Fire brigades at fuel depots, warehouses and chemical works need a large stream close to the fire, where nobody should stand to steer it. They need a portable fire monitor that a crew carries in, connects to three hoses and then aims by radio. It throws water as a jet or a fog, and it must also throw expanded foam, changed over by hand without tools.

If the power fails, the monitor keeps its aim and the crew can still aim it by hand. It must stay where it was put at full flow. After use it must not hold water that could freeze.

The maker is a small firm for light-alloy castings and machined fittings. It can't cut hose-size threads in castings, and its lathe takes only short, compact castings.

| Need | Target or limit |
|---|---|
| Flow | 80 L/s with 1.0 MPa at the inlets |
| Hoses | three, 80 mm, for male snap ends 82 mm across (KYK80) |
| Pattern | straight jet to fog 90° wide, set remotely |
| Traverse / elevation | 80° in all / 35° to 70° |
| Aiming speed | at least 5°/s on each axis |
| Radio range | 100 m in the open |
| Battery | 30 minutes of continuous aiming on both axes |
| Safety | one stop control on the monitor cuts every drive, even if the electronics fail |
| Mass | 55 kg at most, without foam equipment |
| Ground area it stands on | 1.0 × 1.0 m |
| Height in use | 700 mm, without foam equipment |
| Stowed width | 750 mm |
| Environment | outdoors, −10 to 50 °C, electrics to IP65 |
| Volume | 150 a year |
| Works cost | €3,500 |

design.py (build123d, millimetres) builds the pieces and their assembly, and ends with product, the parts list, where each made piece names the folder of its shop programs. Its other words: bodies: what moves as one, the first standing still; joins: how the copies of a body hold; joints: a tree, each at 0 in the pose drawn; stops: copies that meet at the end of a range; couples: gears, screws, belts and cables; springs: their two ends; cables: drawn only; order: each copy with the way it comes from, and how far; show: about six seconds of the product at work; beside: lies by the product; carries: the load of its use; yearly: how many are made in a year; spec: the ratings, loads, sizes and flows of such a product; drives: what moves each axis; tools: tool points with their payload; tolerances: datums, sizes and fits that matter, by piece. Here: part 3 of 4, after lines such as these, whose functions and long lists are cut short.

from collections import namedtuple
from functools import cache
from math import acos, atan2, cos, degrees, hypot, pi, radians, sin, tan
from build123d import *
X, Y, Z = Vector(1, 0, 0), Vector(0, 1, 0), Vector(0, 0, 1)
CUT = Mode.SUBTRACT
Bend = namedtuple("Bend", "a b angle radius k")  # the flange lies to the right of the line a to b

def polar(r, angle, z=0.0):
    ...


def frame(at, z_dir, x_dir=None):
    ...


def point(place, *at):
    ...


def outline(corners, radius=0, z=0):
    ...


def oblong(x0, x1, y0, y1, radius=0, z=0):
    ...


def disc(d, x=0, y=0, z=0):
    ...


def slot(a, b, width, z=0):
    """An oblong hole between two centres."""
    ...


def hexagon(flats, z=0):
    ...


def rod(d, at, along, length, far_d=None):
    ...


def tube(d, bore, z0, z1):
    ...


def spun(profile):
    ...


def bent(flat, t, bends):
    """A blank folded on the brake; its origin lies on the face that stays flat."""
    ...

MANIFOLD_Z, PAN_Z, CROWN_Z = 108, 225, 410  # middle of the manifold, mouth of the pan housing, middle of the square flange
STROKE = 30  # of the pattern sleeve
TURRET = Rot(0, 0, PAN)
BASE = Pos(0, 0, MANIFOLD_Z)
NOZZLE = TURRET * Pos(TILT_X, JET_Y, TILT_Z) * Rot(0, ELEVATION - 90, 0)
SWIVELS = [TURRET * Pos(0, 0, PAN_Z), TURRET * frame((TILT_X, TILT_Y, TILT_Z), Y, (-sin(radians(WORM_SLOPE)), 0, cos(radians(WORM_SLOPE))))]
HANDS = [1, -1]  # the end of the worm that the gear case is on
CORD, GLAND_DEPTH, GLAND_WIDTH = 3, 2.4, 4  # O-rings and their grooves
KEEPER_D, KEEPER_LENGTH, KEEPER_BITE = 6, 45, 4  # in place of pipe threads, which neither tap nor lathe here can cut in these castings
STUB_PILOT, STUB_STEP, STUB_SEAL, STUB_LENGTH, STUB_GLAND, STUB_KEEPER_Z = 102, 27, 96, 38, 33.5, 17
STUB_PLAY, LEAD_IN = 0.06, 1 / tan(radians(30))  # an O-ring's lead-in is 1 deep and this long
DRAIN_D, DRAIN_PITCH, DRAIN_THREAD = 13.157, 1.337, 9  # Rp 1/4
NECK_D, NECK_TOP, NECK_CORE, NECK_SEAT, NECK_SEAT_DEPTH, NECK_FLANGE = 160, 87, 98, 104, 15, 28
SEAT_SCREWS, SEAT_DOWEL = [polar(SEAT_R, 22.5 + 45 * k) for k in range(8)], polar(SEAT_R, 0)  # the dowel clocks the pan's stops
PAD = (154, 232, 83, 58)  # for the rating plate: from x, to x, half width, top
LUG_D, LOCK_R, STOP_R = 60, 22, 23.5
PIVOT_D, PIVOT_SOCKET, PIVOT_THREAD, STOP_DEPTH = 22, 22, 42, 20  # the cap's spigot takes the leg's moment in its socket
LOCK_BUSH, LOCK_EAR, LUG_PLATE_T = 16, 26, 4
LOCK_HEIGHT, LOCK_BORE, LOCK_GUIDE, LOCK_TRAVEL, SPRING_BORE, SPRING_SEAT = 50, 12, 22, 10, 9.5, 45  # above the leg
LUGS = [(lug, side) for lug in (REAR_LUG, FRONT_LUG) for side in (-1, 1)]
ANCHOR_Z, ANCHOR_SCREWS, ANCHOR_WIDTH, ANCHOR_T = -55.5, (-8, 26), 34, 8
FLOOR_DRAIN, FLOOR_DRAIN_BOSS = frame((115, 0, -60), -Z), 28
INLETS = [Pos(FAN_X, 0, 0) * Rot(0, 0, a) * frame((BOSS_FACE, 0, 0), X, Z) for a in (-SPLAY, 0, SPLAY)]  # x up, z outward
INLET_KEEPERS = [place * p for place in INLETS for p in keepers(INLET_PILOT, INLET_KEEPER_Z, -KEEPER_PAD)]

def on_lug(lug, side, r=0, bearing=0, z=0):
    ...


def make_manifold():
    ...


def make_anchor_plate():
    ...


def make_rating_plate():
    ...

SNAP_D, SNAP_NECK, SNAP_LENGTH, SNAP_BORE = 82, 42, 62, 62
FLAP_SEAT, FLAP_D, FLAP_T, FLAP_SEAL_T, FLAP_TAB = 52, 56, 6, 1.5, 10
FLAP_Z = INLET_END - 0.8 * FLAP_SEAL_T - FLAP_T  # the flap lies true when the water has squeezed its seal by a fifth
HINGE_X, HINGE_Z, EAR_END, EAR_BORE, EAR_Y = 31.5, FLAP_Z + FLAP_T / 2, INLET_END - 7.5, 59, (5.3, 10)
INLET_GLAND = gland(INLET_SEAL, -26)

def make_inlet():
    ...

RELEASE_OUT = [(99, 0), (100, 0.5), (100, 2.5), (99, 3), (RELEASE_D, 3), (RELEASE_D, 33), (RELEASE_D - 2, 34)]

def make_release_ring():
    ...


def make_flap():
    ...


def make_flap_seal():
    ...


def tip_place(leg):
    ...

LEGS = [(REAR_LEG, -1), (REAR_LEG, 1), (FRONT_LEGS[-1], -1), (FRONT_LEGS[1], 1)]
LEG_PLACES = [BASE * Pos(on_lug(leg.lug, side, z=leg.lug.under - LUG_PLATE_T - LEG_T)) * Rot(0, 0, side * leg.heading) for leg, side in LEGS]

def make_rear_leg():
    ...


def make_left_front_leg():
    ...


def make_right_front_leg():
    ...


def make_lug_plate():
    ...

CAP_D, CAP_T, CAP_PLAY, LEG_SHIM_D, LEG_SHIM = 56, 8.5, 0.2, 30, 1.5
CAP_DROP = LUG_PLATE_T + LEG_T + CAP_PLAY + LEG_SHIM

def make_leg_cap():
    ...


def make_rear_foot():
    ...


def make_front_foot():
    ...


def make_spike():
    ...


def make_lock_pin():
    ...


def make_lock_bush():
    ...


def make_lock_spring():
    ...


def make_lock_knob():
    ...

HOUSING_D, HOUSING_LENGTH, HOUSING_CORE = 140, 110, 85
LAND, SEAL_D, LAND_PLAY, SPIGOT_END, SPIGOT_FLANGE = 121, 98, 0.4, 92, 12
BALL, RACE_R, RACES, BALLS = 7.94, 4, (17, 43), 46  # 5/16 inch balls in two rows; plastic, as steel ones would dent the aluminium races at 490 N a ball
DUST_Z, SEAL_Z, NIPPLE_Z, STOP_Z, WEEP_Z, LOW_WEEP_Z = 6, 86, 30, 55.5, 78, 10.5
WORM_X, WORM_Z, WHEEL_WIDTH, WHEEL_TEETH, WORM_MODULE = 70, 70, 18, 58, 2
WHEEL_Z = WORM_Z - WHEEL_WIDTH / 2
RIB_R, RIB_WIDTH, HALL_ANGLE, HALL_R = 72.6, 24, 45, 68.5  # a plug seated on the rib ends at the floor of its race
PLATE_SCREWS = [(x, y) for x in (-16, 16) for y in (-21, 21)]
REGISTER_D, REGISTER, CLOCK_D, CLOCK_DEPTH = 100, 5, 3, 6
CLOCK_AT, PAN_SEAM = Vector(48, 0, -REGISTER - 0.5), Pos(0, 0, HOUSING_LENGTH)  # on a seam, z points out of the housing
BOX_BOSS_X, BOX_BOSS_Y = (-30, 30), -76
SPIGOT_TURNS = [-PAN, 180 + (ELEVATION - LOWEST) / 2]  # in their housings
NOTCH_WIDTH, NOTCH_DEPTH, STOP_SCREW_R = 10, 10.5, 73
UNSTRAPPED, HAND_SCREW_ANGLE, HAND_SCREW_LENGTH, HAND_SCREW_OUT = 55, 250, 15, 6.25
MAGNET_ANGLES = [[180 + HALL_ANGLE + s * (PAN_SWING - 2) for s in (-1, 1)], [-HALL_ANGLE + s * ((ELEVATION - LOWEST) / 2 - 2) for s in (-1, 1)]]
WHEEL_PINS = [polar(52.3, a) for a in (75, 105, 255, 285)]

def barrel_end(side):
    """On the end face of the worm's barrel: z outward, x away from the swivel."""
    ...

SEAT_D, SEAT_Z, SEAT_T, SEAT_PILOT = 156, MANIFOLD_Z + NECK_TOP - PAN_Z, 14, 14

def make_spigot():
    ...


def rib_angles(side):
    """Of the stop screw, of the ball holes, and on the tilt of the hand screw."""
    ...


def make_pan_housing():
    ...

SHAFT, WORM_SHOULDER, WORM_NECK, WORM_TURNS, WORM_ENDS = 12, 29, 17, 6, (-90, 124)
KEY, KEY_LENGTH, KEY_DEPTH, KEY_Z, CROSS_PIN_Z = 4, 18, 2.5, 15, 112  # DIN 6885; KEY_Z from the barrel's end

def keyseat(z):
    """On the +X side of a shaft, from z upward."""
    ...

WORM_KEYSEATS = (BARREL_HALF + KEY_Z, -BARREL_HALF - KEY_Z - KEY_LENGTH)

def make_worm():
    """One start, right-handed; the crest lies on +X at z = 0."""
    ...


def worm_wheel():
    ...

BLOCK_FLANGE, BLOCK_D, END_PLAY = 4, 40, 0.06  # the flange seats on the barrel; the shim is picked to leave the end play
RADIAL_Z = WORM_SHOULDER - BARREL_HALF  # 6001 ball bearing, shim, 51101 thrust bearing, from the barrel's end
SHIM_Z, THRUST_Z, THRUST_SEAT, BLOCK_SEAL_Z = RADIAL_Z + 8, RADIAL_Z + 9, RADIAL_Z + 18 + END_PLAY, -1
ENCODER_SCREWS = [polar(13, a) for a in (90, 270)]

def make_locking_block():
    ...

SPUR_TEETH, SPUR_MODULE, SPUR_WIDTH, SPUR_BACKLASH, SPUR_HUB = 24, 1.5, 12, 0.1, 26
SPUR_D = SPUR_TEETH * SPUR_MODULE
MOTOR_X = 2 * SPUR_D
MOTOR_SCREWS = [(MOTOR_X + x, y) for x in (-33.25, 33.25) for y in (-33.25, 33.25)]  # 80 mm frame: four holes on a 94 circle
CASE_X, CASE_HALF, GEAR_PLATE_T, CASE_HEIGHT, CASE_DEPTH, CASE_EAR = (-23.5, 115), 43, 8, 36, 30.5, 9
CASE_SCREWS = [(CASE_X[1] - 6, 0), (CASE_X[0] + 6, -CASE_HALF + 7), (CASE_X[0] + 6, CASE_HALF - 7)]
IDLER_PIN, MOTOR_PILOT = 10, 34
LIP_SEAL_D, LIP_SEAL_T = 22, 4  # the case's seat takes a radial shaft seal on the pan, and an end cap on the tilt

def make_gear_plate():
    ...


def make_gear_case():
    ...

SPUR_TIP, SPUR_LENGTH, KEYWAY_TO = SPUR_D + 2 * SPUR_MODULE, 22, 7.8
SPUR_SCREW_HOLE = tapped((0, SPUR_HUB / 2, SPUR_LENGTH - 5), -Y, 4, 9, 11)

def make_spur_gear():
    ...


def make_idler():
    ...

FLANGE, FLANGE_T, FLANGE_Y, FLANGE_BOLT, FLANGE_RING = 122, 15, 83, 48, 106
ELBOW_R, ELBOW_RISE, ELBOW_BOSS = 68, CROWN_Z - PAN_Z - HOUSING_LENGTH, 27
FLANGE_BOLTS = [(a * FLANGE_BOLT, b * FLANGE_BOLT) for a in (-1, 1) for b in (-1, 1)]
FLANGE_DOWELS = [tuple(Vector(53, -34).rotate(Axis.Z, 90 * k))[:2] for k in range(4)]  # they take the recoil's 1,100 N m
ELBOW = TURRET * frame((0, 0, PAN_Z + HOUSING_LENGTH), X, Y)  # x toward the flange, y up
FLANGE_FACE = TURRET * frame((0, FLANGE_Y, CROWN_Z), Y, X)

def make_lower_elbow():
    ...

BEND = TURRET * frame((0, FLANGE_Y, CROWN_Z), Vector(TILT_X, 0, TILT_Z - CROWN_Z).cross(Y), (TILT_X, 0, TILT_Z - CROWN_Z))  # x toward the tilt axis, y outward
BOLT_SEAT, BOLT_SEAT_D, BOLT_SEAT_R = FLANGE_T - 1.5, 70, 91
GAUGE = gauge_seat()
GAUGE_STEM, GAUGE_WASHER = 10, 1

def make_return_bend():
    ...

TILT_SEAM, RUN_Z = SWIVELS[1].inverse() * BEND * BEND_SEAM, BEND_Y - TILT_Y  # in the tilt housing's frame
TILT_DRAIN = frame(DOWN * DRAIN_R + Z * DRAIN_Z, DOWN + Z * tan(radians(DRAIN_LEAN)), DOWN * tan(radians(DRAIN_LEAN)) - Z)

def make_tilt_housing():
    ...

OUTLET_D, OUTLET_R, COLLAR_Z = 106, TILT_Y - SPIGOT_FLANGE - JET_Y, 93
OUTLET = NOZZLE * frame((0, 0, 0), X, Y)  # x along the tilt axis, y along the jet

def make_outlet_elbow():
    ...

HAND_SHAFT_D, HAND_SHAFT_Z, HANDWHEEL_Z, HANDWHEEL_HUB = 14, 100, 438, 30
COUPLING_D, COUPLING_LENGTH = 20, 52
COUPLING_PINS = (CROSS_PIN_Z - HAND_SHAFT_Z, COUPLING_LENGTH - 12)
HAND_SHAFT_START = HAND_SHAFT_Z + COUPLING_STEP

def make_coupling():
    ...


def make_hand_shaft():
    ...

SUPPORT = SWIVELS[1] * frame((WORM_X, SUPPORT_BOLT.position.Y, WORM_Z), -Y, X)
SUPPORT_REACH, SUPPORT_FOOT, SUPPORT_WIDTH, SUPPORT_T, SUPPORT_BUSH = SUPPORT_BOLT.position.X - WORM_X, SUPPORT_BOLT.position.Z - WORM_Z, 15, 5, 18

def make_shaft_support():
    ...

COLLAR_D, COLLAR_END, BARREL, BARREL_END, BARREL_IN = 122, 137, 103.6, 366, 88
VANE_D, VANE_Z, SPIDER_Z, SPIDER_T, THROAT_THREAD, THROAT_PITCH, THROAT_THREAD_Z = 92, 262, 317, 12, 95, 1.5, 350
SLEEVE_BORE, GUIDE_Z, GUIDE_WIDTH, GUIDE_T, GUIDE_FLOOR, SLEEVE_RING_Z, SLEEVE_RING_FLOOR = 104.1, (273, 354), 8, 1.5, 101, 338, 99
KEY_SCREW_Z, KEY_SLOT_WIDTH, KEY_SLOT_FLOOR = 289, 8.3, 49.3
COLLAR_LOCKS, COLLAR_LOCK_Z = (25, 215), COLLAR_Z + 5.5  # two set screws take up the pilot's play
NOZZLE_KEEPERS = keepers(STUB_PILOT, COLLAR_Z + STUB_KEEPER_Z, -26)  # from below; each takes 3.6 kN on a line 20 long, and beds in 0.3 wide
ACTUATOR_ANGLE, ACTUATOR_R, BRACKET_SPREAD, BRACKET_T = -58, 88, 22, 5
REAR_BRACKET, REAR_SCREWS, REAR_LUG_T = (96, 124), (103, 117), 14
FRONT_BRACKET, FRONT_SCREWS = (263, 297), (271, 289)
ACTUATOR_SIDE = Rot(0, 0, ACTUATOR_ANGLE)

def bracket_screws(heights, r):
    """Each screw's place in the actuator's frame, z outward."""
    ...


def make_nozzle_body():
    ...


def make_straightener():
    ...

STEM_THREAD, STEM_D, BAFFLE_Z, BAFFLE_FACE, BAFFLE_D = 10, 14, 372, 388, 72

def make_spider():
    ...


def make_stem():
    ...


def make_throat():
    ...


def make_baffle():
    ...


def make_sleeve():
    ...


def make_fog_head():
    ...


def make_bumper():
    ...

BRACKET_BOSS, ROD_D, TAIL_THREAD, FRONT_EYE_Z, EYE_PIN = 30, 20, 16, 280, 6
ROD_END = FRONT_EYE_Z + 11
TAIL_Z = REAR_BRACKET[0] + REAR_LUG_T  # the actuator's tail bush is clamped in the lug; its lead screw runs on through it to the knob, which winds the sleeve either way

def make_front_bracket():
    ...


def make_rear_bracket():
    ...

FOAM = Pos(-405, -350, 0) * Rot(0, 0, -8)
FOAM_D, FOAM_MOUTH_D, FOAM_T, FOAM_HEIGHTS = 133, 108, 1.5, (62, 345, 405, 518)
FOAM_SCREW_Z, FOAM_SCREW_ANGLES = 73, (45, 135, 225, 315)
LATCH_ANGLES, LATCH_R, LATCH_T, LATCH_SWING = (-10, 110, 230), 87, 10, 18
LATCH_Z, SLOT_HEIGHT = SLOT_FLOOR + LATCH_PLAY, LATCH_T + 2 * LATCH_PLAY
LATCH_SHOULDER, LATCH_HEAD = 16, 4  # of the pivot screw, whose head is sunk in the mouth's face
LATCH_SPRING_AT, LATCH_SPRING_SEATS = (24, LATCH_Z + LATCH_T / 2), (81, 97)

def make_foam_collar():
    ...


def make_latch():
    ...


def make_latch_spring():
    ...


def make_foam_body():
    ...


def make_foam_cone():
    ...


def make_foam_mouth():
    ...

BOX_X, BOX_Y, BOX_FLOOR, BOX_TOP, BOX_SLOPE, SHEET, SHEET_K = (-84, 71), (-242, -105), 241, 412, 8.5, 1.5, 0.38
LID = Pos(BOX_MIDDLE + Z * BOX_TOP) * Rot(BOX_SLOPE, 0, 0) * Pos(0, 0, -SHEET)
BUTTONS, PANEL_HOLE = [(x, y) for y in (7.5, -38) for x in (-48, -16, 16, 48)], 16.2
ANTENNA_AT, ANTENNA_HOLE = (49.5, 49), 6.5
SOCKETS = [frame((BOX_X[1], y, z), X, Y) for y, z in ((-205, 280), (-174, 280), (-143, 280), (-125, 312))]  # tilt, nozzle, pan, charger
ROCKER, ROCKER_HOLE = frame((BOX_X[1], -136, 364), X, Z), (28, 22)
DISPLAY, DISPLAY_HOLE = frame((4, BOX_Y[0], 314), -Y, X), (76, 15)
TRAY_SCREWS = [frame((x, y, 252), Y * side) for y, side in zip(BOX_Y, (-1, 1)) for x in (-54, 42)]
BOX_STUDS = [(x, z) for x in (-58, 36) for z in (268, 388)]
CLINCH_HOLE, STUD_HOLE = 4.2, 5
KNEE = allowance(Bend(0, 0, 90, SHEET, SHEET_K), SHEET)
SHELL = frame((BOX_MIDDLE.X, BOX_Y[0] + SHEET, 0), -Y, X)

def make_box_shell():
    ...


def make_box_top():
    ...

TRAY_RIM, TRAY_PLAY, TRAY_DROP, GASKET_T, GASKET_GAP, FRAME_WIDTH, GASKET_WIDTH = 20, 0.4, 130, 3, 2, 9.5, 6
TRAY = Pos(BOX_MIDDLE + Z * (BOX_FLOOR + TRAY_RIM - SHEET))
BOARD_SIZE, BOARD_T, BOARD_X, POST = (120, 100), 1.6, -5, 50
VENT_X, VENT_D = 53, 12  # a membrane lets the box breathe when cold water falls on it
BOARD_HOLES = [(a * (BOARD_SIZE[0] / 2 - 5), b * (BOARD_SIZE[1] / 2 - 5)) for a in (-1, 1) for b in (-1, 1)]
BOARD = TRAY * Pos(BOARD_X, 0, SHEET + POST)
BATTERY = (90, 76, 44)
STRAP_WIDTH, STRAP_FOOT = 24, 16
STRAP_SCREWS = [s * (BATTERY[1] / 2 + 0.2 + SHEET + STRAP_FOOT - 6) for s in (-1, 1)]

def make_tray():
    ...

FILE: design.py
def box_ring(outer, inner, radius):
    """A closed strip, from outer to inner off the inside of the walls."""
    x, y = ((b - a) / 2 - SHEET for a, b in (BOX_X, BOX_Y))
    return oblong(outer - x, x - outer, outer - y, y - outer, radius).cut(oblong(inner - x, x - inner, inner - y, y - inner, 3)).face()


def frame_flat():
    return box_ring(0.05, FRAME_WIDTH, SHEET)


def gasket_flat():
    return box_ring(FRAME_WIDTH - GASKET_WIDTH, FRAME_WIDTH, 5)


def make_box_frame():
    with BuildPart() as strip:
        extrude(frame_flat(), SHEET, dir=Z)
    return strip.part


def make_box_gasket():
    with BuildPart() as gasket:
        extrude(gasket_flat(), GASKET_T, dir=Z)
    return gasket.part


STRAP_LINES = [BATTERY[1] / 2 + 0.2 - SHEET + KNEE / 2, BATTERY[1] / 2 + 0.2 - SHEET + 1.5 * KNEE + BATTERY[2] - 3 * SHEET]
STRAP_END = STRAP_LINES[1] + KNEE / 2 + STRAP_FOOT - SHEET
STRAP_TAB = BATTERY[0] / 2 + 0.2 - SHEET + KNEE / 2
STRAP_BENDS = [*(Bend((s * STRAP_WIDTH / 2, s * y), (-s * STRAP_WIDTH / 2, s * y), a, SHEET, SHEET_K) for s in (-1, 1) for y, a in zip(STRAP_LINES, (-90, 90))),
               *(Bend((s * STRAP_TAB, -s * STRAP_WIDTH / 2), (s * STRAP_TAB, s * STRAP_WIDTH / 2), -90, SHEET, SHEET_K) for s in (-1, 1))]


def strap_flat():
    """A cross: two legs down to the tray, and two tabs over the battery's ends."""
    w, tab = STRAP_WIDTH / 2, STRAP_TAB + 14
    quarter = [(tab, -w), (tab, w), (w, w), (w, STRAP_END), (-w, STRAP_END), (-w, w)]
    return outline([*quarter, *((-x, -y) for x, y in quarter)], 2).cut(*(disc(CLINCH_HOLE, 0, s * (STRAP_END - 6)) for s in (-1, 1))).face()


def make_battery_strap():
    with BuildPart() as strap:
        add(bent(strap_flat(), SHEET, STRAP_BENDS))
    return strap.part


# plugs on the board: the middle of each, and its height
PLUGS = {"supply": (-53, -27, 16), "pan": (53, 26, 12), "nozzle": (53, 0, 12), "tilt": (53, -26, 12), "pan sensors": (2, 43, 8), "tilt sensors": (28, -44, 8),
         "buttons": (-28, 43, 8), "stop": (22, 43, 8), "display": (12, -44, 8), "switch": (0, -44, 8), "charger": (-42, -42, 12), "radio": (-53, 23, 2)}


def make_board():
    with BuildPart() as board:
        extrude(oblong(-BOARD_SIZE[0] / 2, BOARD_SIZE[0] / 2, -BOARD_SIZE[1] / 2, BOARD_SIZE[1] / 2), BOARD_T)
        extrude([disc(3.2, *p) for p in BOARD_HOLES], BOARD_T, mode=CUT)
    return board.part


HANGER_X, HANGER_Z, HANGER_R, HANGER_T, HANGER_GAP = (-70, 46), (256, 400), 4, 4, 10
HANGER_Y = BOX_BOSS_Y - HANGER_GAP
HANGER = frame((0, HANGER_Y, 0), -Y, X)
HANGER_SCREWS = [*((x, PAN_Z + WORM_Z) for x in BOX_BOSS_X), (0, PAN_Z + HOUSING_LENGTH + ELBOW_BOSS)]


def hanger_flat():
    return oblong(*HANGER_X, *HANGER_Z, HANGER_R).cut(*(disc(7, *p) for p in HANGER_SCREWS), *(disc(5.5, *p) for p in BOX_STUDS)).face()


def make_box_bracket():
    with BuildPart() as bracket:
        extrude(hanger_flat(), HANGER_T, dir=Z)
    return bracket.part


# ---------------------------------------------------------------- bought parts
def solid(*bodies, less=()):
    with BuildPart() as part:
        add(list(bodies))
        if less:
            add(list(less), mode=CUT)
    return part.part


def prism(face, height):
    return Solid.extrude(face, Z * height)


def shank(d, length):
    return [(0, -length), (d - 1.2, -length), (d, 0.6 - length), (d, 0)]


def socket_key(flats, top, depth):
    return prism(hexagon(flats, top - depth), depth + 1)


@cache
def cap_screw(d, length):
    head, key = {3: (5.5, 2.5), 4: (7, 3), 5: (8.5, 4), 6: (10, 5), 8: (13, 6), 10: (16, 8)}[d]
    return solid(spun([*shank(d, length), (head, 0), (head, 0.9 * d), (0.9 * head, d), (0, d)]), less=[socket_key(key, d, 0.55 * d)])


@cache
def button_screw(d, length):
    head, high, key = {3: (5.7, 1.65, 2), 5: (9.5, 2.75, 3)}[d]
    return solid(spun([*shank(d, length), (head, 0), (head, 0.15 * high), (0.9 * head, 0.4 * high), (0.45 * head, high), (0, high)]), less=[socket_key(key, high, 0.5 * high)])


def countersunk_screw(d, length):
    return solid(spun([*shank(d, length)[:3], (d, -0.62 * d), (2.24 * d, 0), (0, 0)]), less=[socket_key(8, 0, 4.5)])


@cache
def set_screw(d, length):
    return solid(spun([*shank(d, length), (0, 0)]), less=[socket_key(d / 2, 0, min(0.48 * d, length / 2))])


def shoulder_screw():
    return solid(spun([*shank(4, LATCH_SHOULDER + 7)[:3], (4, -LATCH_SHOULDER), (5, -LATCH_SHOULDER), (5, 0), (9, 0), (9, 3.5), (0, 3.5)]), less=[socket_key(2.5, 3.5, 2)])


@cache
def nut(d, flats, high):
    return solid(prism(hexagon(flats), high) & spun([(0, 0), (flats, 0), (1.16 * flats, 0.1 * high), (1.16 * flats, 0.9 * high), (flats, high), (0, high)]), less=[rod(d, (0, 0, 0), Z, high)])


def seat_screw():
    return solid(spun([*shank(8, 30), (0, 0)]), nut(8, 13, 5.3), rod(9, (0, 0, 0), Z, 5.3))


def nyloc_nut():
    return solid(nut(5, 8, 4.7), spun([(5, 4.7), (7.5, 4.7), (6.4, 6.2), (5, 6.2)]))


def magnet():
    return solid(rod(6, (0, 0, 0), Z, 3))


def dome_nut():
    return solid(nut(10, 16, 8), rod(15, (0, 0, 8), Z, 4.5), Solid.make_sphere(7.5, Plane((0, 0, 12.5)), 0, 90), less=[rod(10, (0, 0, 0), Z, 12)])


@cache
def ring(d, bore, high):
    return solid(tube(d, bore, 0, high))


@cache
def dowel(d, length):
    return solid(spun([(0, 0), (d - 0.6, 0), (d, 0.5), (d, length - 0.5), (d - 0.6, length), (0, length)]))


@cache
def o_ring(bore, cord=CORD):
    return solid(Solid.make_torus((bore + cord) / 2, cord / 2))


@cache
def ball():
    return solid(Solid.make_sphere(BALL / 2))


def parallel_key():
    return solid(Solid.extrude(keyseat(0), X * KEY))


def grease_nipple():
    return solid(spun([*shank(6, 6), (4.5, 0), (4.5, 6), (6.5, 7.5), (6.5, 9), (4, 10.5), (0, 10.5)]), prism(hexagon(7), 3))


def screw_plug():
    return solid(spun([*shank(10, 8), (14, 0), (14, 3), (0, 3)]), less=[socket_key(5, 3, 5)])


def drain_valve():
    return solid(spun([*shank(DRAIN_D, DRAIN_THREAD), (15, 0), (15, 14), (13, 15), (0, 15)]), prism(hexagon(17), 7), less=[rod(7, (0, 0, 9), Z, 7), rod(8, (0, 0, -3), -Z, 7)])


def guide_ring():
    return solid(tube(GUIDE_FLOOR + 2 * GUIDE_T, GUIDE_FLOOR, 0, GUIDE_WIDTH), less=[prism(oblong(0, BARREL, -1, 1), GUIDE_WIDTH)])


def hall_switch():
    return solid(spun([*shank(8, 22), (6, 0), (5, 3), (0, 3)]))


GEARHEAD, MOTOR_FLANGE, MOTOR_LENGTH, MOTOR_D, MOTOR_LEAD = 41, 6.5, 155, 70, polar(48, 31, -58)


def motor_bolt_holes():
    return [rod(5.5, (x - MOTOR_X, y, 1), -Z, 50) for x, y in MOTOR_SCREWS]


def gearhead():
    return solid(prism(oblong(-40, 40, -40, 40, 5), -GEARHEAD), rod(MOTOR_PILOT - 0.1, (0, 0, 0), Z, 4), less=[rod(SHAFT + 0.06, (0, 0, 5), -Z, 25), rod(20, (0, 0, -15), -Z, 5.1), *motor_bolt_holes()])


def motor():
    can = [(0, -MOTOR_LENGTH - 3), (26, -MOTOR_LENGTH - 3), (30, -MOTOR_LENGTH - 1), (44, -MOTOR_LENGTH - 1), (46, -MOTOR_LENGTH), (MOTOR_D - 4, -MOTOR_LENGTH), (MOTOR_D, 3 - MOTOR_LENGTH),
           (MOTOR_D, -GEARHEAD), (0, -GEARHEAD)]
    return solid(prism(oblong(-39.5, 39.5, -39.5, 39.5, 3, -GEARHEAD), -MOTOR_FLANGE), spun(can), rod(10, MOTOR_LEAD, -Vector(MOTOR_LEAD.X, MOTOR_LEAD.Y), 15), less=motor_bolt_holes())


def motor_boot():
    """It bulges where the leads run under it, from the brushes to the gland."""
    top, toward = -GEARHEAD - MOTOR_FLANGE, frame((0, 0, 0), Z, (MOTOR_LEAD.X, MOTOR_LEAD.Y, 0))
    bulge = toward * Pos(MOTOR_D / 2 - 1, 0, 0) * spun([(0, 3 - MOTOR_LENGTH), (6, 3 - MOTOR_LENGTH), (22, 18 - MOTOR_LENGTH), (12, MOTOR_LEAD.Z - 7), (0, MOTOR_LEAD.Z - 7)])
    return solid(bulge.cut(rod(MOTOR_D + 2, (0, 0, 0), -Z, MOTOR_LENGTH)), spun([(47, -MOTOR_LENGTH), (47, -MOTOR_LENGTH - 3), (MOTOR_D, -MOTOR_LENGTH - 3), (MOTOR_D + 6, 1 - MOTOR_LENGTH), (MOTOR_D + 6, top), (MOTOR_D, top), (MOTOR_D, 3 - MOTOR_LENGTH),
                       (MOTOR_D - 4, -MOTOR_LENGTH)]), less=[toward * prism(oblong(20, 50, -5.5, 5.5, z=MOTOR_LEAD.Z - 5.5), 20)])


def motor_shaft():
    return solid(rod(SHAFT, (0, 0, -20), Z, 20 + KEY_Z + SPUR_LENGTH), rod(19.8, (0, 0, -20), Z, 4.95), less=[Solid.extrude(keyseat(KEY_Z), X * KEY)])


ENCODER_D, ENCODER_LENGTH, ENCODER_LEAD = 40, 36, polar(24, -60, 18)


def encoder_case():
    return solid(spun([(19, 0), (ENCODER_D, 0), (ENCODER_D, ENCODER_LENGTH - 1.5), (ENCODER_D - 3, ENCODER_LENGTH), (19, ENCODER_LENGTH)]), rod(6, ENCODER_LEAD, -polar(1, -60), 6),
                 less=[*(rod(3.2, p, Z, ENCODER_LENGTH) for p in ENCODER_SCREWS), rod(21, (0, 0, 4), Z, 4), *(tube(ENCODER_D + 1, ENCODER_D - 1, z, z + 0.8) for z in (8, 24, 29))])


def encoder_hub():
    return solid(tube(18.9, SHAFT + 0.02, 0.5, ENCODER_LENGTH), tube(20.9, 18, 4.05, 7.95), less=[prism(oblong(0, KEYWAY_TO, -KEY / 2, KEY / 2), ENCODER_LENGTH)])


def lobed(d, lobes, bite, z, high):
    return prism(disc(d, z=z).cut(*(disc(bite, *tuple(polar(d / 2 + 0.36 * bite, 360 * k / lobes))[:2], z) for k in range(lobes))).face(), high) & \
        spun([(0, z), (d - 10, z), (d + 1, z + 4), (d + 1, z + high - 4), (d - 10, z + high), (0, z + high)])


def hand_screw():
    return solid(spun([*shank(8, HAND_SCREW_LENGTH), (0, 0)]), rod(16, (0, 0, 0), Z, 8), lobed(40, 7, 12, 7, 14))


KNOB_Z, KNOB_PIN, TAIL_D, TAIL_LEAD = -34, -8, 8, 2  # under the lug's face; 15 turns for the stroke


def override_knob():
    return solid(rod(16, (0, 0, 0), -Z, 22), lobed(40, 7, 12, -35, 14), less=[rod(TAIL_D + 0.05, (0, 0, 0), -Z, 20), rod(3, (-9, 0, KNOB_PIN), X, 18)])


def handwheel(bore=HAND_SHAFT_D, depth=HANDWHEEL_HUB):
    """Two spokes and a handle that folds into one of them."""
    rim = Solid.revolve(Plane.XZ * oblong(50, 61, 25, 43, 4), 360, Axis.Z)
    return solid(rim, spun([(0, 0), (28, 0), (32, 22), (32, HANDWHEEL_HUB), (0, HANDWHEEL_HUB)]), prism(oblong(-55, 55, -14, 14, 3, 22), 8), prism(oblong(-55, -14, -12, 12, 2, 30), 7),
                 prism(oblong(14, 55, -12, 12, 2, 30), 7), rod(25, (44, 0, 30), Z, 16, 22), less=[rod(bore + 0.05, (0, 0, 0), Z, depth), rod(4, (0, -17, 8), Y, 34)])


def gauge_case():
    return solid(spun([*shank(10, GAUGE_STEM), (10, 6), (42, 8), (43, 29), (47, 29), (47, 34), (45, 36), (39, 36), (39, 32), (0, 32)]), prism(hexagon(14), 7), less=[rod(3, (0, 0, -GAUGE_STEM), Z, 13)])


def gauge_dial():
    ticks = [prism(oblong(14 if k % 5 else 12.5, 17.5, -0.25, 0.25, z=1.2), 1).rotate(Axis.Z, -45 + 270 * k / 25) for k in range(26)]
    return solid(rod(39, (0, 0, 0), Z, 1.5), prism(outline([(-4, -1), (14, -0.3), (14, 0.3), (-4, 1)], z=1.5), 0.8).rotate(Axis.Z, 225), less=ticks)


ACTUATOR_MOTOR, ACTUATOR_LEAD, PISTON_Z, TAIL_LENGTH, THRUST_COLLAR = (2, 35), Vector(-8, 58, 38), 72, 24, 30


def actuator_case():
    seam = lambda plan, z: Pos(0, 0, z) * prism(plan(1).cut(plan(-0.5)).face(), 0.8)
    seams = [seam(lambda grow: slot((0, 0), ACTUATOR_MOTOR, 41 + 2 * grow), 38), seam(lambda grow: oblong(-15 - grow, 15 + grow, -16 - grow, 15 + grow, 5 + grow), 130),
             seam(lambda grow: disc(38 + 2 * grow, *ACTUATOR_MOTOR), 118)]  # of the gear cover, the tube's cap and the motor's
    return solid(spun([*shank(TAIL_THREAD, TAIL_LENGTH), (ROD_D + 2, 0), (ROD_D + 2, 26), (0, 26)]), prism(slot((0, 0), ACTUATOR_MOTOR, 41, 26), 22), prism(oblong(-15, 15, -16, 15, 5, 48), 90),
                 rod(26, (0, 0, 138), Z, 5), rod(10, ACTUATOR_LEAD, -Y, 12), Pos(*ACTUATOR_MOTOR) * spun([(0, 48), (38, 48), (38, 124), (35, 126), (12, 126), (11, 129), (0, 129)]),
                 less=[rod(TAIL_D + 0.1, (0, 0, -TAIL_LENGTH), Z, 60), rod(14.2, (0, 0, THRUST_COLLAR - 0.05), Z, 4.1), rod(10.2, (0, 0, THRUST_COLLAR), Z, PISTON_Z),
                       rod(24.2, (0, 0, PISTON_Z), Z, 10 + STROKE), rod(ROD_D + 0.1, (0, 0, PISTON_Z), Z, 80), *seams])


def actuator_screw():
    end, top = KNOB_Z - 19, PISTON_Z + 10 + STROKE
    return solid(spun([(0, end), (TAIL_D - 1, end), (TAIL_D, end + 0.5), (TAIL_D, THRUST_COLLAR), (14, THRUST_COLLAR), (14, THRUST_COLLAR + 4), (10, THRUST_COLLAR + 4), (10, top), (0, top)]),
                 less=[rod(3, (-5, 0, KNOB_Z + KNOB_PIN), X, 10)])


def actuator_rod():
    return solid(rod(24, (0, 0, PISTON_Z), Z, 10), rod(ROD_D, (0, 0, PISTON_Z), Z, ROD_END - TAIL_Z - PISTON_Z),
                 less=[rod(10.1, (0, 0, PISTON_Z), Z, 12 + STROKE), rod(EYE_PIN + 0.1, (-12, 0, FRONT_EYE_Z - TAIL_Z), X, 24)])


BUTTON_DEPTH, SOCKET_DEPTH, PLUG_END, ROCKER_DEPTH = 26, 14, 56, 26


def push_button():
    return solid(spun([(0, -BUTTON_DEPTH), (8, -BUTTON_DEPTH), (8, -20), (14, -20), (14, -12), (16, -12), (16, 0), (19, 0), (19, 0.8), (15, 2), (12.5, 2), (12.5, 1.2), (12, 1.2), (12, 2.6), (8, 3.4), (0, 3.6)]))


def panel_socket():
    return solid(spun([(0, -SOCKET_DEPTH), (9, -SOCKET_DEPTH), (9, -9), (16, -9), (16, 0), (19, 0), (19, 2), (16, 2), (16, 8), (0, 8)]))


def cable_plug():
    return solid(spun([(16, 2.5), (18.5, 2.5), (18.5, 12), (14, 13), (14, 20), (16, 20), (16, 26), (10, 26), (10, 34), (0, 34), (0, 8), (16, 8)]))


def plug_boot():
    ribs = [tube(12, 9.7, z, z + 1) for z in range(45, PLUG_END - 1, 2)]
    return solid(spun([(10.1, 26), (13, 26), (13, 39), (13.8, 40), (13.8, 42), (11, 44), (11, PLUG_END), (0, PLUG_END), (0, 34.5), (10.1, 34.5)]), less=ribs)


def socket_cap():
    return solid(spun([(16, 2.5), (18.5, 2.5), (18.5, 13), (16, 14), (4, 14), (4, 16), (0, 16), (0, 8), (16, 8)]))


def barbs(x):
    """Two catches behind the wall, on a body that reaches to x each way."""
    return [Solid.extrude(Plane.XZ.offset(-3) * outline([(s * (x - 0.2), -SHEET), (s * (x + 0.5), -SHEET), (s * (x - 0.2), -6)]), -Y * 6) for s in (-1, 1)]


def rocker_switch():
    w, h = ROCKER_HOLE[0] / 2, ROCKER_HOLE[1] / 2
    bezel = Solid.make_loft([oblong(-w - 2.5, w + 2.5, -h - 2, h + 2, 1).outer_wire(), oblong(-w - 1, w + 1, -h - 0.5, h + 0.5, 1, 3).outer_wire()], True)
    return solid(bezel, prism(oblong(0.1 - w, w - 0.1, 0.1 - h, h - 0.1), 8 - ROCKER_DEPTH), prism(oblong(-6, 6, -3.2, 3.2, z=-ROCKER_DEPTH), 8), *barbs(w),
                 Solid.extrude(Plane.XZ.offset(-8.5) * outline([(-10.5, 3), (10.5, 3), (10.5, 7.5), (0, 4.8), (-10.5, 4)]), -Y * 17))


def display():
    w, h = DISPLAY_HOLE[0] / 2, DISPLAY_HOLE[1] / 2
    return solid(prism(oblong(-w - 2, w + 2, -h - 2, h + 2, 1), 0.8), prism(oblong(0.1 - w, w - 0.1, 0.1 - h, h - 0.1), -11), *barbs(w))


def vent():
    return solid(spun([*shank(VENT_D, 10), (14, 0), (14, 6), (12, 7), (0, 7)]), prism(hexagon(16), 3))


def antenna_socket():
    return solid(rod(6.35, (0, 0, -10), Z, 18), prism(hexagon(9), 2))

def antenna():
    return solid(spun([(6.35, 2.5), (9, 2.5), (9, 12), (11, 13), (11, 40), (7, 55), (5.5, 98), (3, 100), (0, 100), (0, 8), (6.35, 8)]))


def clinch_nut():
    return solid(spun([(3, -0.9), (CLINCH_HOLE, -0.9), (CLINCH_HOLE, 0), (6.3, 0), (6.3, 1.5), (3, 1.5)]))


def stud():
    return solid(rod(STUD_HOLE, (0, 0, 0), Z, 30))


def board_post():
    return solid(prism(hexagon(5.5), POST), less=[rod(3, (0, 0, 0), Z, 9), rod(3, (0, 0, POST), -Z, 9)])


def battery():
    pack = prism(oblong(-BATTERY[0] / 2, BATTERY[0] / 2, -BATTERY[1] / 2, BATTERY[1] / 2), BATTERY[2])
    return solid(pack.fillet(4, pack.edges()))


SEAL_JACKET = [(LIP_SEAL_D - 4, 0), (LIP_SEAL_D - 0.6, 0), (LIP_SEAL_D + 0.2, 0.6), (LIP_SEAL_D + 0.2, LIP_SEAL_T)]


def lip_seal():
    return solid(spun([*SEAL_JACKET, (SHAFT - 0.2, LIP_SEAL_T), (SHAFT + 1, 2.6), (SHAFT - 0.4, 1.2), (SHAFT + 1, 0.4), (SHAFT + 3, 0.4), (SHAFT + 3, 2.4), (LIP_SEAL_D - 4, 2.4)]))


def blanking_plug():
    return solid(spun([*SEAL_JACKET, (0, LIP_SEAL_T), (0, 2.4), (LIP_SEAL_D - 4, 2.4)]))


RADIO_LENGTH, RADIO_WIDTH, RADIO_BACK, RADIO_FRONT, RADIO_SLOPE, RADIO_Y = 160, 72, 24, 22, 48, -52.9


def transmitter_back():
    w = RADIO_WIDTH / 2
    back = Solid.make_loft([oblong(0, RADIO_LENGTH - 6, 1 - w, w - 1, 10).outer_wire(), oblong(0, RADIO_LENGTH, -w, w, 11, 8).outer_wire(), oblong(0, RADIO_LENGTH, -w, w, 11, RADIO_BACK).outer_wire()], True)
    return solid(back, rod(13, (RADIO_LENGTH - 2, -14, 17), X, 36, 10))


def transmitter_keys():
    top = RADIO_BACK + RADIO_FRONT
    return solid(prism(oblong(44, 134, -25, 25, 3, top - 4), 1.5), *(prism(oblong(x - 8, x + 8, y - 9.5, y + 9.5, 3, top - 3), 5.5) for x in (56, 78, 100, 122) for y in (-13, 13)))


def transmitter_front():
    w, top = RADIO_WIDTH / 2, RADIO_BACK + RADIO_FRONT
    front = Solid.make_loft([oblong(0, RADIO_LENGTH, -w, w, 11, RADIO_BACK).outer_wire(), oblong(2, RADIO_LENGTH - 2, 2 - w, w - 2, 9, top - 4).outer_wire(), oblong(5, RADIO_LENGTH - 5, 5 - w, w - 5, 6, top).outer_wire()], True)
    return solid(front, less=[transmitter_keys(), rod(4, (22, 0, top), -Z, 1.5)])  # with the window of its lamp


# ---------------------------------------------------------------- where each copy stands; lists run pan, then tilt
UPSIDE_DOWN = Rot(180, 0, 0)


def radial(r, angle, z):
    return frame(polar(r, angle, z), polar(1, angle))


MOUTHS = [BASE * p for p in INLETS]
RELEASE_TRAVEL, RELEASED = SNAP_NECK - RELEASE_OUT[-1][1], (0, 7, 0)
FLAPS = [p * Pos(0, 0, FLAP_Z) for p in MOUTHS]
FLAP_PINS = [p * frame((HINGE_X, -EAR_Y[1], HINGE_Z), Y) for p in MOUTHS]
CAPS = [BASE * Pos(on_lug(lug, side, z=lug.under - CAP_DROP)) for lug, side in LUGS]
LOCKS = [BASE * Pos(on_lug(lug, side, LOCK_R, lug.lock, lug.under - LUG_PLATE_T)) for lug, side in LUGS]
LUG_PLATES = [BASE * Pos(on_lug(lug, side, z=lug.under - LUG_PLATE_T)) * Rot(0, 0, side * lug.lock) for lug, side in LUGS]
FEET = [p * tip_place(leg) for p, (leg, _) in zip(LEG_PLACES, LEGS)]
SEAT, ANCHOR = BASE * Pos(0, 0, NECK_TOP), BASE * Pos(0, 0, ANCHOR_Z - ANCHOR_T)
DRAINS, SEAMS = [BASE * FLOOR_DRAIN, SWIVELS[1] * TILT_DRAIN], [SWIVELS[0] * PAN_SEAM, SWIVELS[1] * TILT_SEAM]

SPIGOTS = [p * Rot(0, 0, a) for p, a in zip(SWIVELS, SPIGOT_TURNS)]
FILLS = [rib_angles(side)[1] for side in HANDS]
MAGNETS = [p * radial(LAND / 2 - 3.6, a, NIPPLE_Z) for p, angles in zip(SPIGOTS, MAGNET_ANGLES) for a in angles]
BALL_TURNS = sorted((360 * k / BALLS - 180 for k in range(BALLS)), key=lambda a: -abs(a))  # from each ball's place to the filling hole
HALLS = [p * radial(HALL_R, 180 + side * HALL_ANGLE, NIPPLE_Z) for p, side in zip(SWIVELS, HANDS)]
WORM_ANGLES = [-WHEEL_TEETH * a % 360 for a in SPIGOT_TURNS]
WORMS = [p * frame((WORM_X, 0, WORM_Z), Y, X) * Rot(0, 0, a) for p, a in zip(SWIVELS, WORM_ANGLES)]
BARREL_ENDS = [p * barrel_end(end) for p in SWIVELS for end in (-1, 1)]
GEAR_ENDS = [p * barrel_end(side) for p, side in zip(SWIVELS, HANDS)]
CASE_SEATS = [p * Pos(0, 0, GEAR_PLATE_T + CASE_HEIGHT - LIP_SEAL_T) for p in GEAR_ENDS]
ENCODERS = [p * barrel_end(-side) * Pos(0, 0, BLOCK_FLANGE) for p, side in zip(SWIVELS, HANDS)]
GEAR_ANGLES = [side * a for side, a in zip(HANDS, WORM_ANGLES)]
SPURS = [p * Pos(x, 0, KEY_Z) * Rot(0, 0, a) for p, a in zip(GEAR_ENDS, GEAR_ANGLES) for x in (0, MOTOR_X)]
SPUR_SCREWS = [p * radial(SHAFT / 2 + 6, 90, SPUR_SCREW_HOLE.at[2]) for p in SPURS]
IDLERS = [p * Pos(SPUR_D, 0, KEY_Z) * Rot(0, 0, 180 / SPUR_TEETH - a) for p, a in zip(GEAR_ENDS, GEAR_ANGLES)]
MOTORS = [p * Pos(MOTOR_X, 0, 0) * Rot(0, 0, a) for p, a in zip(GEAR_ENDS, (0, 90))]
KEYS = [p for i in (0, 1) for p in (*(WORMS[i] * Pos(0, 0, z) for z in WORM_KEYSEATS), SPURS[2 * i + 1])]
HAND_PINS = [WORMS[1] * frame((-COUPLING_D / 2, 0, HAND_SHAFT_Z + z), X) for z in COUPLING_PINS]
HANDWHEEL = WORMS[1] * Pos(0, 0, HANDWHEEL_Z) * Rot(0, 0, 90)
PAN_HANDWHEEL = WORMS[0] * Pos(0, 0, CROSS_PIN_Z - 8) * Rot(0, 0, 90)  # its rim turns outside the tilt's hand shaft, 9 clear
HAND_SCREW = SWIVELS[1] * radial(RIB_R + HAND_SCREW_OUT, HAND_SCREW_ANGLE, STOP_Z)
SUPPORTED = FLANGE_BOLTS.index((-FLANGE_BOLT, FLANGE_BOLT))

ACTUATOR = NOZZLE * ACTUATOR_SIDE * Pos(ACTUATOR_R, 0, 0)
BODY_LOCKS = [NOZZLE * radial(STUB_PILOT / 2 - STUB_PLAY / 2 + 10, a, COLLAR_LOCK_Z) for a in COLLAR_LOCKS]
TAIL = ACTUATOR * Pos(0, 0, TAIL_Z)
BRACKET_SCREWS = [NOZZLE * ACTUATOR_SIDE * p for heights in (REAR_SCREWS, FRONT_SCREWS) for p in bracket_screws(heights, COLLAR_D / 2 + BRACKET_T)]
LATCHES = [FOAM * Rot(0, 0, a) for a in LATCH_ANGLES]
FOAM_SCREWS = [FOAM * radial(FOAM_D / 2, a, FOAM_SCREW_Z) for a in FOAM_SCREW_ANGLES]

PANEL = [*(TURRET * LID * Pos(x, y, SHEET) for x, y in BUTTONS), *(TURRET * p for p in SOCKETS)]
AERIAL = TURRET * LID * Pos(*ANTENNA_AT, SHEET)
FLOOR, FRAME = TURRET * TRAY * Pos(BOARD_X, 0, 0), TURRET * TRAY * Pos(0, 0, SHEET + GASKET_GAP)
FLOOR_SCREWS = [FLOOR * Pos(x, y, 0) * UPSIDE_DOWN for x, y in (*BOARD_HOLES, *((0, y) for y in STRAP_SCREWS))]
RIM_SCREWS = [TURRET * p for p in TRAY_SCREWS]
STUDS = [TURRET * frame((x, BOX_Y[1], z), Y) for x, z in BOX_STUDS]
BOSSES = [TURRET * frame((x, BOX_BOSS_Y, z), -Y) for x, z in HANGER_SCREWS]


def transmitter_place():
    """Its foot stands on the pan motor, and its back leans on the corner of the box bracket and on the elbow."""
    up, out = Vector(-cos(radians(RADIO_SLOPE)), 0, sin(radians(RADIO_SLOPE))), Vector(sin(radians(RADIO_SLOPE)), 0, cos(radians(RADIO_SLOPE)))
    foot = Vector(WORM_X + MOTOR_X, 0, PAN_Z + WORM_Z).dot(up) + MOTOR_D / 2 + 3
    back = Vector(HANGER_X[1] - HANGER_R, 0, HANGER_Z[1] - HANGER_R).dot(out) + HANGER_R
    return TURRET * frame(up * foot + out * back + Y * RADIO_Y, out, up)


RADIO = transmitter_place()

if __name__ == "__main__":
    inlet, release_ring, flap, flap_seal, rear_leg, leg_cap = make_inlet(), make_release_ring(), make_flap(), make_flap_seal(), make_rear_leg(), make_leg_cap()
    rear_foot, front_foot, spike, lock_pin, lock_spring, lock_knob = make_rear_foot(), make_front_foot(), make_spike(), make_lock_pin(), make_lock_spring(), make_lock_knob()
    wheel, worm, locking_block, gear_plate, gear_case = worm_wheel(), make_worm(), make_locking_block(), make_gear_plate(), make_gear_case()
    spur_gear, idler, latch, latch_spring, lug_plate, lock_bush = make_spur_gear(), make_idler(), make_latch(), make_latch_spring(), make_lug_plate(), make_lock_bush()
    assembly = Compound(children=[
        BASE * make_manifold(),  # Manifold-1
        BASE * Pos((PAD[0] + PAD[1]) / 2, 0, PAD[3]) * make_rating_plate(),  # Rating plate-1
        *[p * inlet for p in MOUTHS],  # Inlet
        *[p * Pos(0, 0, z) * release_ring for p, z in zip(MOUTHS, RELEASED)],  # Release ring
        *[p * Pos(0, 0, sum(INLET_GLAND[2:]) / 2) * o_ring(68) for p in MOUTHS],  # Inlet O-ring
        *[p * flap for p in FLAPS],  # Check flap
        *[p * Pos(0, 0, FLAP_T) * flap_seal for p in FLAPS],  # Flap seal
        *[p * dowel(3, 20) for p in FLAP_PINS],  # Flap pin
        *[BASE * p * dowel(KEEPER_D, KEEPER_LENGTH) for p in INLET_KEEPERS],  # Inlet dowel
        *[p * drain_valve() for p in DRAINS],  # Drain valve
        *[p * lug_plate for p in LUG_PLATES],  # Lug plate
        *[p * rear_leg for p in LEG_PLACES[:2]],  # Rear leg
        LEG_PLACES[2] * make_left_front_leg(),  # Left front leg-1
        LEG_PLACES[3] * make_right_front_leg(),  # Right front leg-1
        *[p * rear_foot for p in FEET[:2]],  # Rear foot
        *[p * front_foot for p in FEET[2:]],  # Front foot
        *[p * Pos(0, 0, -leg.foot) * spike for p, (leg, _) in zip(FEET, LEGS)],  # Spike
        *[p * ring(LEG_SHIM_D, PIVOT_D + 0.1, LEG_SHIM) for p in CAPS],  # Leg shim
        *[p * leg_cap for p in CAPS],  # Leg cap
        *[p * Pos(0, 0, -CAP_T) * UPSIDE_DOWN * countersunk_screw(12, 65) for p in CAPS],  # Pivot screw
        *[p * Pos(-STOP_R, 0, LUG_PLATE_T + STOP_DEPTH - 32) * dowel(6, 32) for p in LUG_PLATES],  # Leg stop
        *[p * lock_bush for p in LOCKS],  # Lock bush
        *[p * lock_pin for p in LOCKS],  # Lock pin
        *[p * Pos(0, 0, LOCK_GUIDE) * lock_spring for p in LOCKS],  # Lock spring
        *[p * Pos(0, 0, LOCK_HEIGHT) * lock_knob for p in LOCKS],  # Lock knob
        ANCHOR * make_anchor_plate(),  # Anchor plate-1
        *[ANCHOR * Pos(x, 0, 0) * UPSIDE_DOWN * cap_screw(10, 20) for x in ANCHOR_SCREWS],  # Anchor screw
        SPIGOTS[0] * make_spigot(),  # Spigot-1
        SEAT * Pos(SEAT_DOWEL - Z * 9) * dowel(6, 18),  # Seat dowel-1
        SEAT * Pos(0, 0, -SEAT_PILOT / 2) * o_ring(99),  # Seat O-ring-1
        *[SEAT * Pos(p + Z * SEAT_T) * seat_screw() for p in SEAT_SCREWS],  # Seat screw

        SWIVELS[0] * make_pan_housing(),  # Pan housing-1
        SWIVELS[1] * make_tilt_housing(),  # Tilt housing-1
        *[p * Pos(CLOCK_AT - Z * CLOCK_DEPTH) * dowel(CLOCK_D, 10) for p in SEAMS],  # Clocking dowel
        *[p * Pos(0, 0, DUST_Z) * o_ring(116) for p in SPIGOTS],  # Dust seal
        *[p * Pos(0, 0, SEAL_Z) * o_ring(93) for p in SPIGOTS],  # Water seal
        *[p * magnet() for p in MAGNETS],  # Limit magnet
        *[p * Pos(0, 0, WHEEL_Z) * wheel for p in SPIGOTS],  # Worm wheel
        *[p * Pos(q + Z * (WHEEL_Z - 9)) * dowel(4, 18) for p in SPIGOTS for q in WHEEL_PINS],  # Wheel dowel
        *[p * Pos(polar(LAND / 2, fill - a, z)) * ball() for p, fill in zip(SWIVELS, FILLS) for z in RACES for a in BALL_TURNS],  # Ball
        *[p * radial(RIB_R, fill, z) * screw_plug() for p, fill in zip(SWIVELS, FILLS) for z in RACES],  # Ball plug
        *[p * radial(STOP_SCREW_R, 180, STOP_Z) * set_screw(8, 16) for p in SWIVELS],  # Stop screw
        HAND_SCREW * hand_screw(),  # Hand screw-1
        *[p * radial(RIB_R, 180, NIPPLE_Z) * grease_nipple() for p in SWIVELS],  # Grease nipple
        *[p * Pos(0, 0, LAND / 2 + 0.7 + 22 - HALL_R) * hall_switch() for p in HALLS],  # Limit switch
        *[p * nut(8, 13, 4) for p in HALLS],  # Limit switch nut
        *[p * worm for p in WORMS],  # Worm
        *[p * Pos(0, 0, RADIAL_Z) * ring(17.1, SHAFT, 8) for p in BARREL_ENDS],  # Bearing inner ring
        *[p * Pos(0, 0, RADIAL_Z) * ring(28, 17.2, 8) for p in BARREL_ENDS],  # Bearing outer ring
        *[p * Pos(0, 0, SHIM_Z) * ring(17, SHAFT + 0.1, 1) for p in BARREL_ENDS],  # Shim
        *[p * Pos(0, 0, THRUST_Z) * ring(26, SHAFT, 6.3) for p in BARREL_ENDS],  # Thrust shaft washer
        *[p * Pos(0, 0, THRUST_SEAT - 2.7) * ring(26, 13, 2.7) for p in BARREL_ENDS],  # Thrust housing washer
        *[p * locking_block for p in BARREL_ENDS],  # Locking block
        *[p * Pos(0, 0, BLOCK_SEAL_Z) * o_ring(11.6, 2) for p in BARREL_ENDS],  # Shaft seal
        *[p * gear_plate for p in GEAR_ENDS],  # Gear plate
        *[p * Pos(x, y, GEAR_PLATE_T) * cap_screw(5, 16) for p in GEAR_ENDS for x, y in PLATE_SCREWS],  # Plate screw
        *[p * gearhead() for p in MOTORS],  # Gearhead
        *[p * motor() for p in MOTORS],  # Motor
        *[p * motor_boot() for p in MOTORS],  # Motor cover
        *[p * Pos(0, 0, -KEY_Z) * motor_shaft() for p in SPURS[1::2]],  # Motor shaft
        *[p * frame((x, y, -GEARHEAD - MOTOR_FLANGE), -Z) * cap_screw(5, 55) for p in GEAR_ENDS for x, y in MOTOR_SCREWS],  # Motor bolt
        *[p * parallel_key() for p in KEYS],  # Key
        *[p * spur_gear for p in SPURS],  # Spur gear
        *[p * set_screw(4, 6) for p in SPUR_SCREWS],  # Gear screw
        *[p * Pos(SPUR_D, 0, 1) * dowel(IDLER_PIN, 40) for p in GEAR_ENDS],  # Idler pin
        *[p * idler for p in IDLERS],  # Idler
        *[p * Pos(0, 0, GEAR_PLATE_T) * gear_case for p in GEAR_ENDS],  # Gear case
        *[p * Pos(x, y, GEAR_PLATE_T + CASE_EAR) * cap_screw(5, 16) for p in GEAR_ENDS for x, y in CASE_SCREWS],  # Case screw
        CASE_SEATS[0] * lip_seal(),  # Case seal-1
        CASE_SEATS[1] * blanking_plug(),  # Blanking plug-1
        *[p * encoder_case() for p in ENCODERS],  # Encoder
        *[p * Rot(0, 0, -a) * encoder_hub() for p, a in zip(ENCODERS, GEAR_ANGLES)],  # Encoder hub
        *[p * Pos(q + Z * ENCODER_LENGTH) * cap_screw(3, 40) for p in ENCODERS for q in ENCODER_SCREWS],  # Encoder screw
        PAN_HANDWHEEL * handwheel(SHAFT, 21),  # Pan handwheel-1
        *[p * dowel(4, 20) for p in (WORMS[0] * frame((-10, 0, CROSS_PIN_Z), X), *HAND_PINS)],  # Cross pin
        WORMS[1] * Pos(0, 0, HAND_SHAFT_Z) * make_coupling(),  # Coupling-1
        WORMS[1] * Pos(0, 0, HAND_SHAFT_START) * make_hand_shaft(),  # Hand shaft-1
        SUPPORT * make_shaft_support(),  # Shaft support-1
        SUPPORT * Pos(0, 0, -SUPPORT_WIDTH / 2) * ring(SUPPORT_BUSH, HAND_SHAFT_D + 0.1, SUPPORT_WIDTH),  # Support bush-1
        HANDWHEEL * handwheel(),  # Handwheel-1
        HANDWHEEL * frame((0, -14, 8), Y) * dowel(4, 28),  # Handwheel pin-1
        HANDWHEEL * Pos(0, 0, HANDWHEEL_HUB) * ring(18, 6.4, 1.6),  # Handwheel washer-1
        HANDWHEEL * Pos(0, 0, HANDWHEEL_HUB + 1.6) * cap_screw(6, 12),  # Handwheel screw-1

        ELBOW * make_lower_elbow(),  # Lower elbow-1
        BEND * make_return_bend(),  # Return bend-1
        FLANGE_FACE * Pos(0, 0, -GLAND_DEPTH / 2) * o_ring(FLANGE_RING - CORD),  # Flange O-ring-1
        *[FLANGE_FACE * Pos(x, y, -9) * dowel(8, 18) for x, y in FLANGE_DOWELS],  # Flange dowel
        *[FLANGE_FACE * Pos(x, y, BOLT_SEAT) * cap_screw(8, 25) for k, (x, y) in enumerate(FLANGE_BOLTS) if k != SUPPORTED],  # Flange bolt
        FLANGE_FACE * Pos(*FLANGE_BOLTS[SUPPORTED], BOLT_SEAT + SUPPORT_T) * cap_screw(8, 30),  # Support bolt-1
        BEND * GAUGE * ring(13.5, 10.2, GAUGE_WASHER),  # Gauge washer-1
        BEND * GAUGE * Pos(0, 0, GAUGE_WASHER) * gauge_case(),  # Gauge-1
        BEND * GAUGE * Pos(0, 0, 33) * gauge_dial(),  # Gauge dial-1

        OUTLET * make_outlet_elbow(),  # Outlet elbow-1
        NOZZLE * make_nozzle_body(),  # Nozzle body-1
        NOZZLE * Pos(0, 0, COLLAR_Z + STUB_GLAND) * o_ring(95),  # Stub O-ring-1
        *[NOZZLE * p * dowel(KEEPER_D, KEEPER_LENGTH) for p in NOZZLE_KEEPERS],  # Nozzle dowel
        *[p * set_screw(6, 10) for p in BODY_LOCKS],  # Nozzle lock screw
        NOZZLE * Pos(0, 0, VANE_Z) * make_straightener(),  # Straightener-1
        NOZZLE * Pos(0, 0, SPIDER_Z) * make_spider(),  # Spider-1
        NOZZLE * make_stem(),  # Stem-1
        NOZZLE * Pos(0, 0, SPIDER_Z - 8.4) * nut(10, 16, 8.4),  # Stem nut-1
        NOZZLE * make_throat(),  # Throat-1
        NOZZLE * make_baffle(),  # Baffle-1
        NOZZLE * Pos(0, 0, BAFFLE_FACE) * nut(10, 16, 5),  # Lock nut-1
        NOZZLE * Pos(0, 0, BAFFLE_FACE + 5) * dome_nut(),  # Dome nut-1
        NOZZLE * Pos(0, 0, SLEEVE_RING_Z) * o_ring(SLEEVE_RING_FLOOR),  # Sleeve O-ring-1
        *[NOZZLE * Pos(0, 0, z) * guide_ring() for z in GUIDE_Z],  # Guide ring
        NOZZLE * make_sleeve(),  # Pattern sleeve-1
        NOZZLE * make_fog_head(),  # Fog head-1
        NOZZLE * make_bumper(),  # Head bumper-1
        NOZZLE * radial(KEY_SLOT_FLOOR + 0.3 + 10, ACTUATOR_ANGLE, KEY_SCREW_Z) * set_screw(8, 10),  # Sleeve screw-1
        NOZZLE * ACTUATOR_SIDE * make_rear_bracket(),  # Rear bracket-1
        NOZZLE * ACTUATOR_SIDE * make_front_bracket(),  # Front bracket-1
        *[p * cap_screw(4, 10) for p in BRACKET_SCREWS],  # Bracket screw
        TAIL * actuator_case(),  # Actuator-1
        TAIL * actuator_rod(),  # Actuator rod-1
        TAIL * actuator_screw(),  # Actuator screw-1
        TAIL * Pos(0, 0, -REAR_LUG_T - 8) * nut(TAIL_THREAD, 24, 8),  # Actuator nut-1
        TAIL * Pos(0, 0, KNOB_Z) * override_knob(),  # Override knob-1
        TAIL * frame((-8, 0, KNOB_Z + KNOB_PIN), X) * dowel(3, 16),  # Knob pin-1
        ACTUATOR * radial(BRACKET_BOSS / 2, 0, FRONT_EYE_Z) * cap_screw(EYE_PIN, 35),  # Rod screw-1

        FOAM * make_foam_collar(),  # Foam collar-1
        FOAM * make_foam_body(),  # Foam tube-1
        FOAM * make_foam_cone(),  # Foam cone-1
        FOAM * make_foam_mouth(),  # Foam mouth-1
        *[p * button_screw(5, 8) for p in FOAM_SCREWS],  # Foam screw
        *[p * Pos(LATCH_R, 0, LATCH_Z) * latch for p in LATCHES],  # Latch
        *[p * frame((LATCH_R, 0, LATCH_HEAD), -Z) * shoulder_screw() for p in LATCHES],  # Latch screw
        *[p * frame((LATCH_SPRING_SEATS[0], *LATCH_SPRING_AT), X) * latch_spring for p in LATCHES],  # Latch spring

        TURRET * SHELL * make_box_shell(),  # Box shell-1
        TURRET * LID * make_box_top(),  # Box top-1
        FRAME * make_box_frame(),  # Box frame-1
        FRAME * Pos(0, 0, -GASKET_T) * make_box_gasket(),  # Box gasket-1
        *[p * push_button() for p in PANEL[:len(BUTTONS) - 1]],  # Push button
        PANEL[len(BUTTONS) - 1] * push_button(),  # Stop button-1
        TURRET * SOCKETS[0] * panel_socket(),  # Tilt socket-1
        TURRET * SOCKETS[1] * panel_socket(),  # Nozzle socket-1
        TURRET * SOCKETS[2] * panel_socket(),  # Pan socket-1
        TURRET * SOCKETS[3] * panel_socket(),  # Charger socket-1
        *[p * Pos(0, 0, -SHEET - 3) * nut(16, 19, 3) for p in PANEL],  # Panel nut
        TURRET * SOCKETS[0] * cable_plug(),  # Tilt plug-1
        TURRET * SOCKETS[1] * cable_plug(),  # Nozzle plug-1
        TURRET * SOCKETS[2] * cable_plug(),  # Pan plug-1
        *[TURRET * p * plug_boot() for p in SOCKETS[:3]],  # Plug boot
        TURRET * SOCKETS[3] * socket_cap(),  # Socket cap-1
        TURRET * ROCKER * rocker_switch(),  # Main switch-1
        TURRET * DISPLAY * display(),  # Display-1
        AERIAL * antenna_socket(),  # Antenna socket-1
        AERIAL * Pos(0, 0, -SHEET - 2) * nut(6.35, 8, 2),  # Antenna nut-1
        AERIAL * antenna(),  # Antenna-1
        TURRET * TRAY * make_tray(),  # Tray-1
        TURRET * TRAY * Pos(VENT_X, 0, 0) * UPSIDE_DOWN * vent(),  # Vent-1
        TURRET * TRAY * Pos(VENT_X, 0, SHEET) * nut(VENT_D, 15, 5),  # Vent nut-1
        FLOOR * Pos(0, 0, SHEET) * battery(),  # Battery-1
        FLOOR * Pos(0, 0, SHEET + BATTERY[2]) * make_battery_strap(),  # Battery strap-1
        *[p * clinch_nut() for p in (*(s * Pos(0, 0, -2 * SHEET - TRAY_PLAY) * UPSIDE_DOWN for s in RIM_SCREWS), *(FLOOR * Pos(0, y, 2 * SHEET) for y in STRAP_SCREWS))],  # Clinch nut
        *[FLOOR * Pos(x, y, SHEET) * board_post() for x, y in BOARD_HOLES],  # Board post
        TURRET * BOARD * make_board(),  # Board-1
        *[p * button_screw(3, 8) for p in RIM_SCREWS],  # Tray screw
        *[p * ring(7, 3.2, 0.5) for p in FLOOR_SCREWS],  # Floor washer
        *[p * Pos(0, 0, 0.5) * button_screw(3, 8) for p in FLOOR_SCREWS],  # Floor screw
        *[TURRET * BOARD * Pos(x, y, BOARD_T) * button_screw(3, 8) for x, y in BOARD_HOLES],  # Board screw
        *[p * Pos(0, 0, -SHEET) * stud() for p in STUDS],  # Box stud
        *[p * ring(10, 5.3, HANGER_Y - HANGER_T - BOX_Y[1]) for p in STUDS],  # Box spacer
        *[p * Pos(0, 0, HANGER_Y - BOX_Y[1]) * nyloc_nut() for p in STUDS],  # Box nut
        TURRET * HANGER * make_box_bracket(),  # Box bracket-1
        *[p * ring(12, 6.4, HANGER_GAP) for p in BOSSES],  # Bracket spacer
        *[p * Pos(0, 0, HANGER_GAP + HANGER_T) * cap_screw(6, 25) for p in BOSSES],  # Bracket bolt
        RADIO * transmitter_back(),  # Transmitter-1
        RADIO * transmitter_front(),  # Transmitter front-1
        RADIO * transmitter_keys(),  # Transmitter keys-1
    ])


# ---------------------------------------------------------------- product
RED, BLACK, ANODISED, STAINLESS = "#c0141a paint", "black paint", "#1c1c1e anodised aluminium", "stainless steel"
CAST, BAR, INOX = "aluminium A356", "aluminium 6061-T6", "stainless steel 304"
GEARMOTOR = "geared DC motor 24 V 60 W, 50:1, 60 rpm, 7 N m, 80 mm frame, IP65, with shaft seal and cable gland"
LINEAR = "linear actuator 24 V 30 W, 750 N (2.5 kN at rest), 6 mm/s, 30 mm stroke, IP65, with end switches, and its Tr10x2 lead screw led out at the tail"
ENCODER = "hollow-shaft magnetic encoder 5 V, 12 mm bore, 40 mm case, IP65, with shaft seals and cable gland"
THRUST, GAUGE_NAME = "thrust ball bearing 51101", "pressure gauge 40 mm, 2.5 MPa, M10x1 back stem"
HANDSET = "radio transmitter 433 MHz, 8 keys, with its own cells"
POLES = {"Tilt": 10, "Nozzle": 4, "Pan": 9, "Charger": 2}  # no plug fits another's socket; each motor lead has two pins


def xyz(v):
    return [round(c, 4) for c in v]


def at(place, *p):
    return xyz(point(place, *p) if p else place.position)


def thread(male, d, pitch, start, end):
    ends = [xyz(Z * p if isinstance(p, (int, float)) else p) for p in (start, end)]
    return {"male": male, "d": d, "pitch": pitch, "from": ends[0], "to": ends[1]}
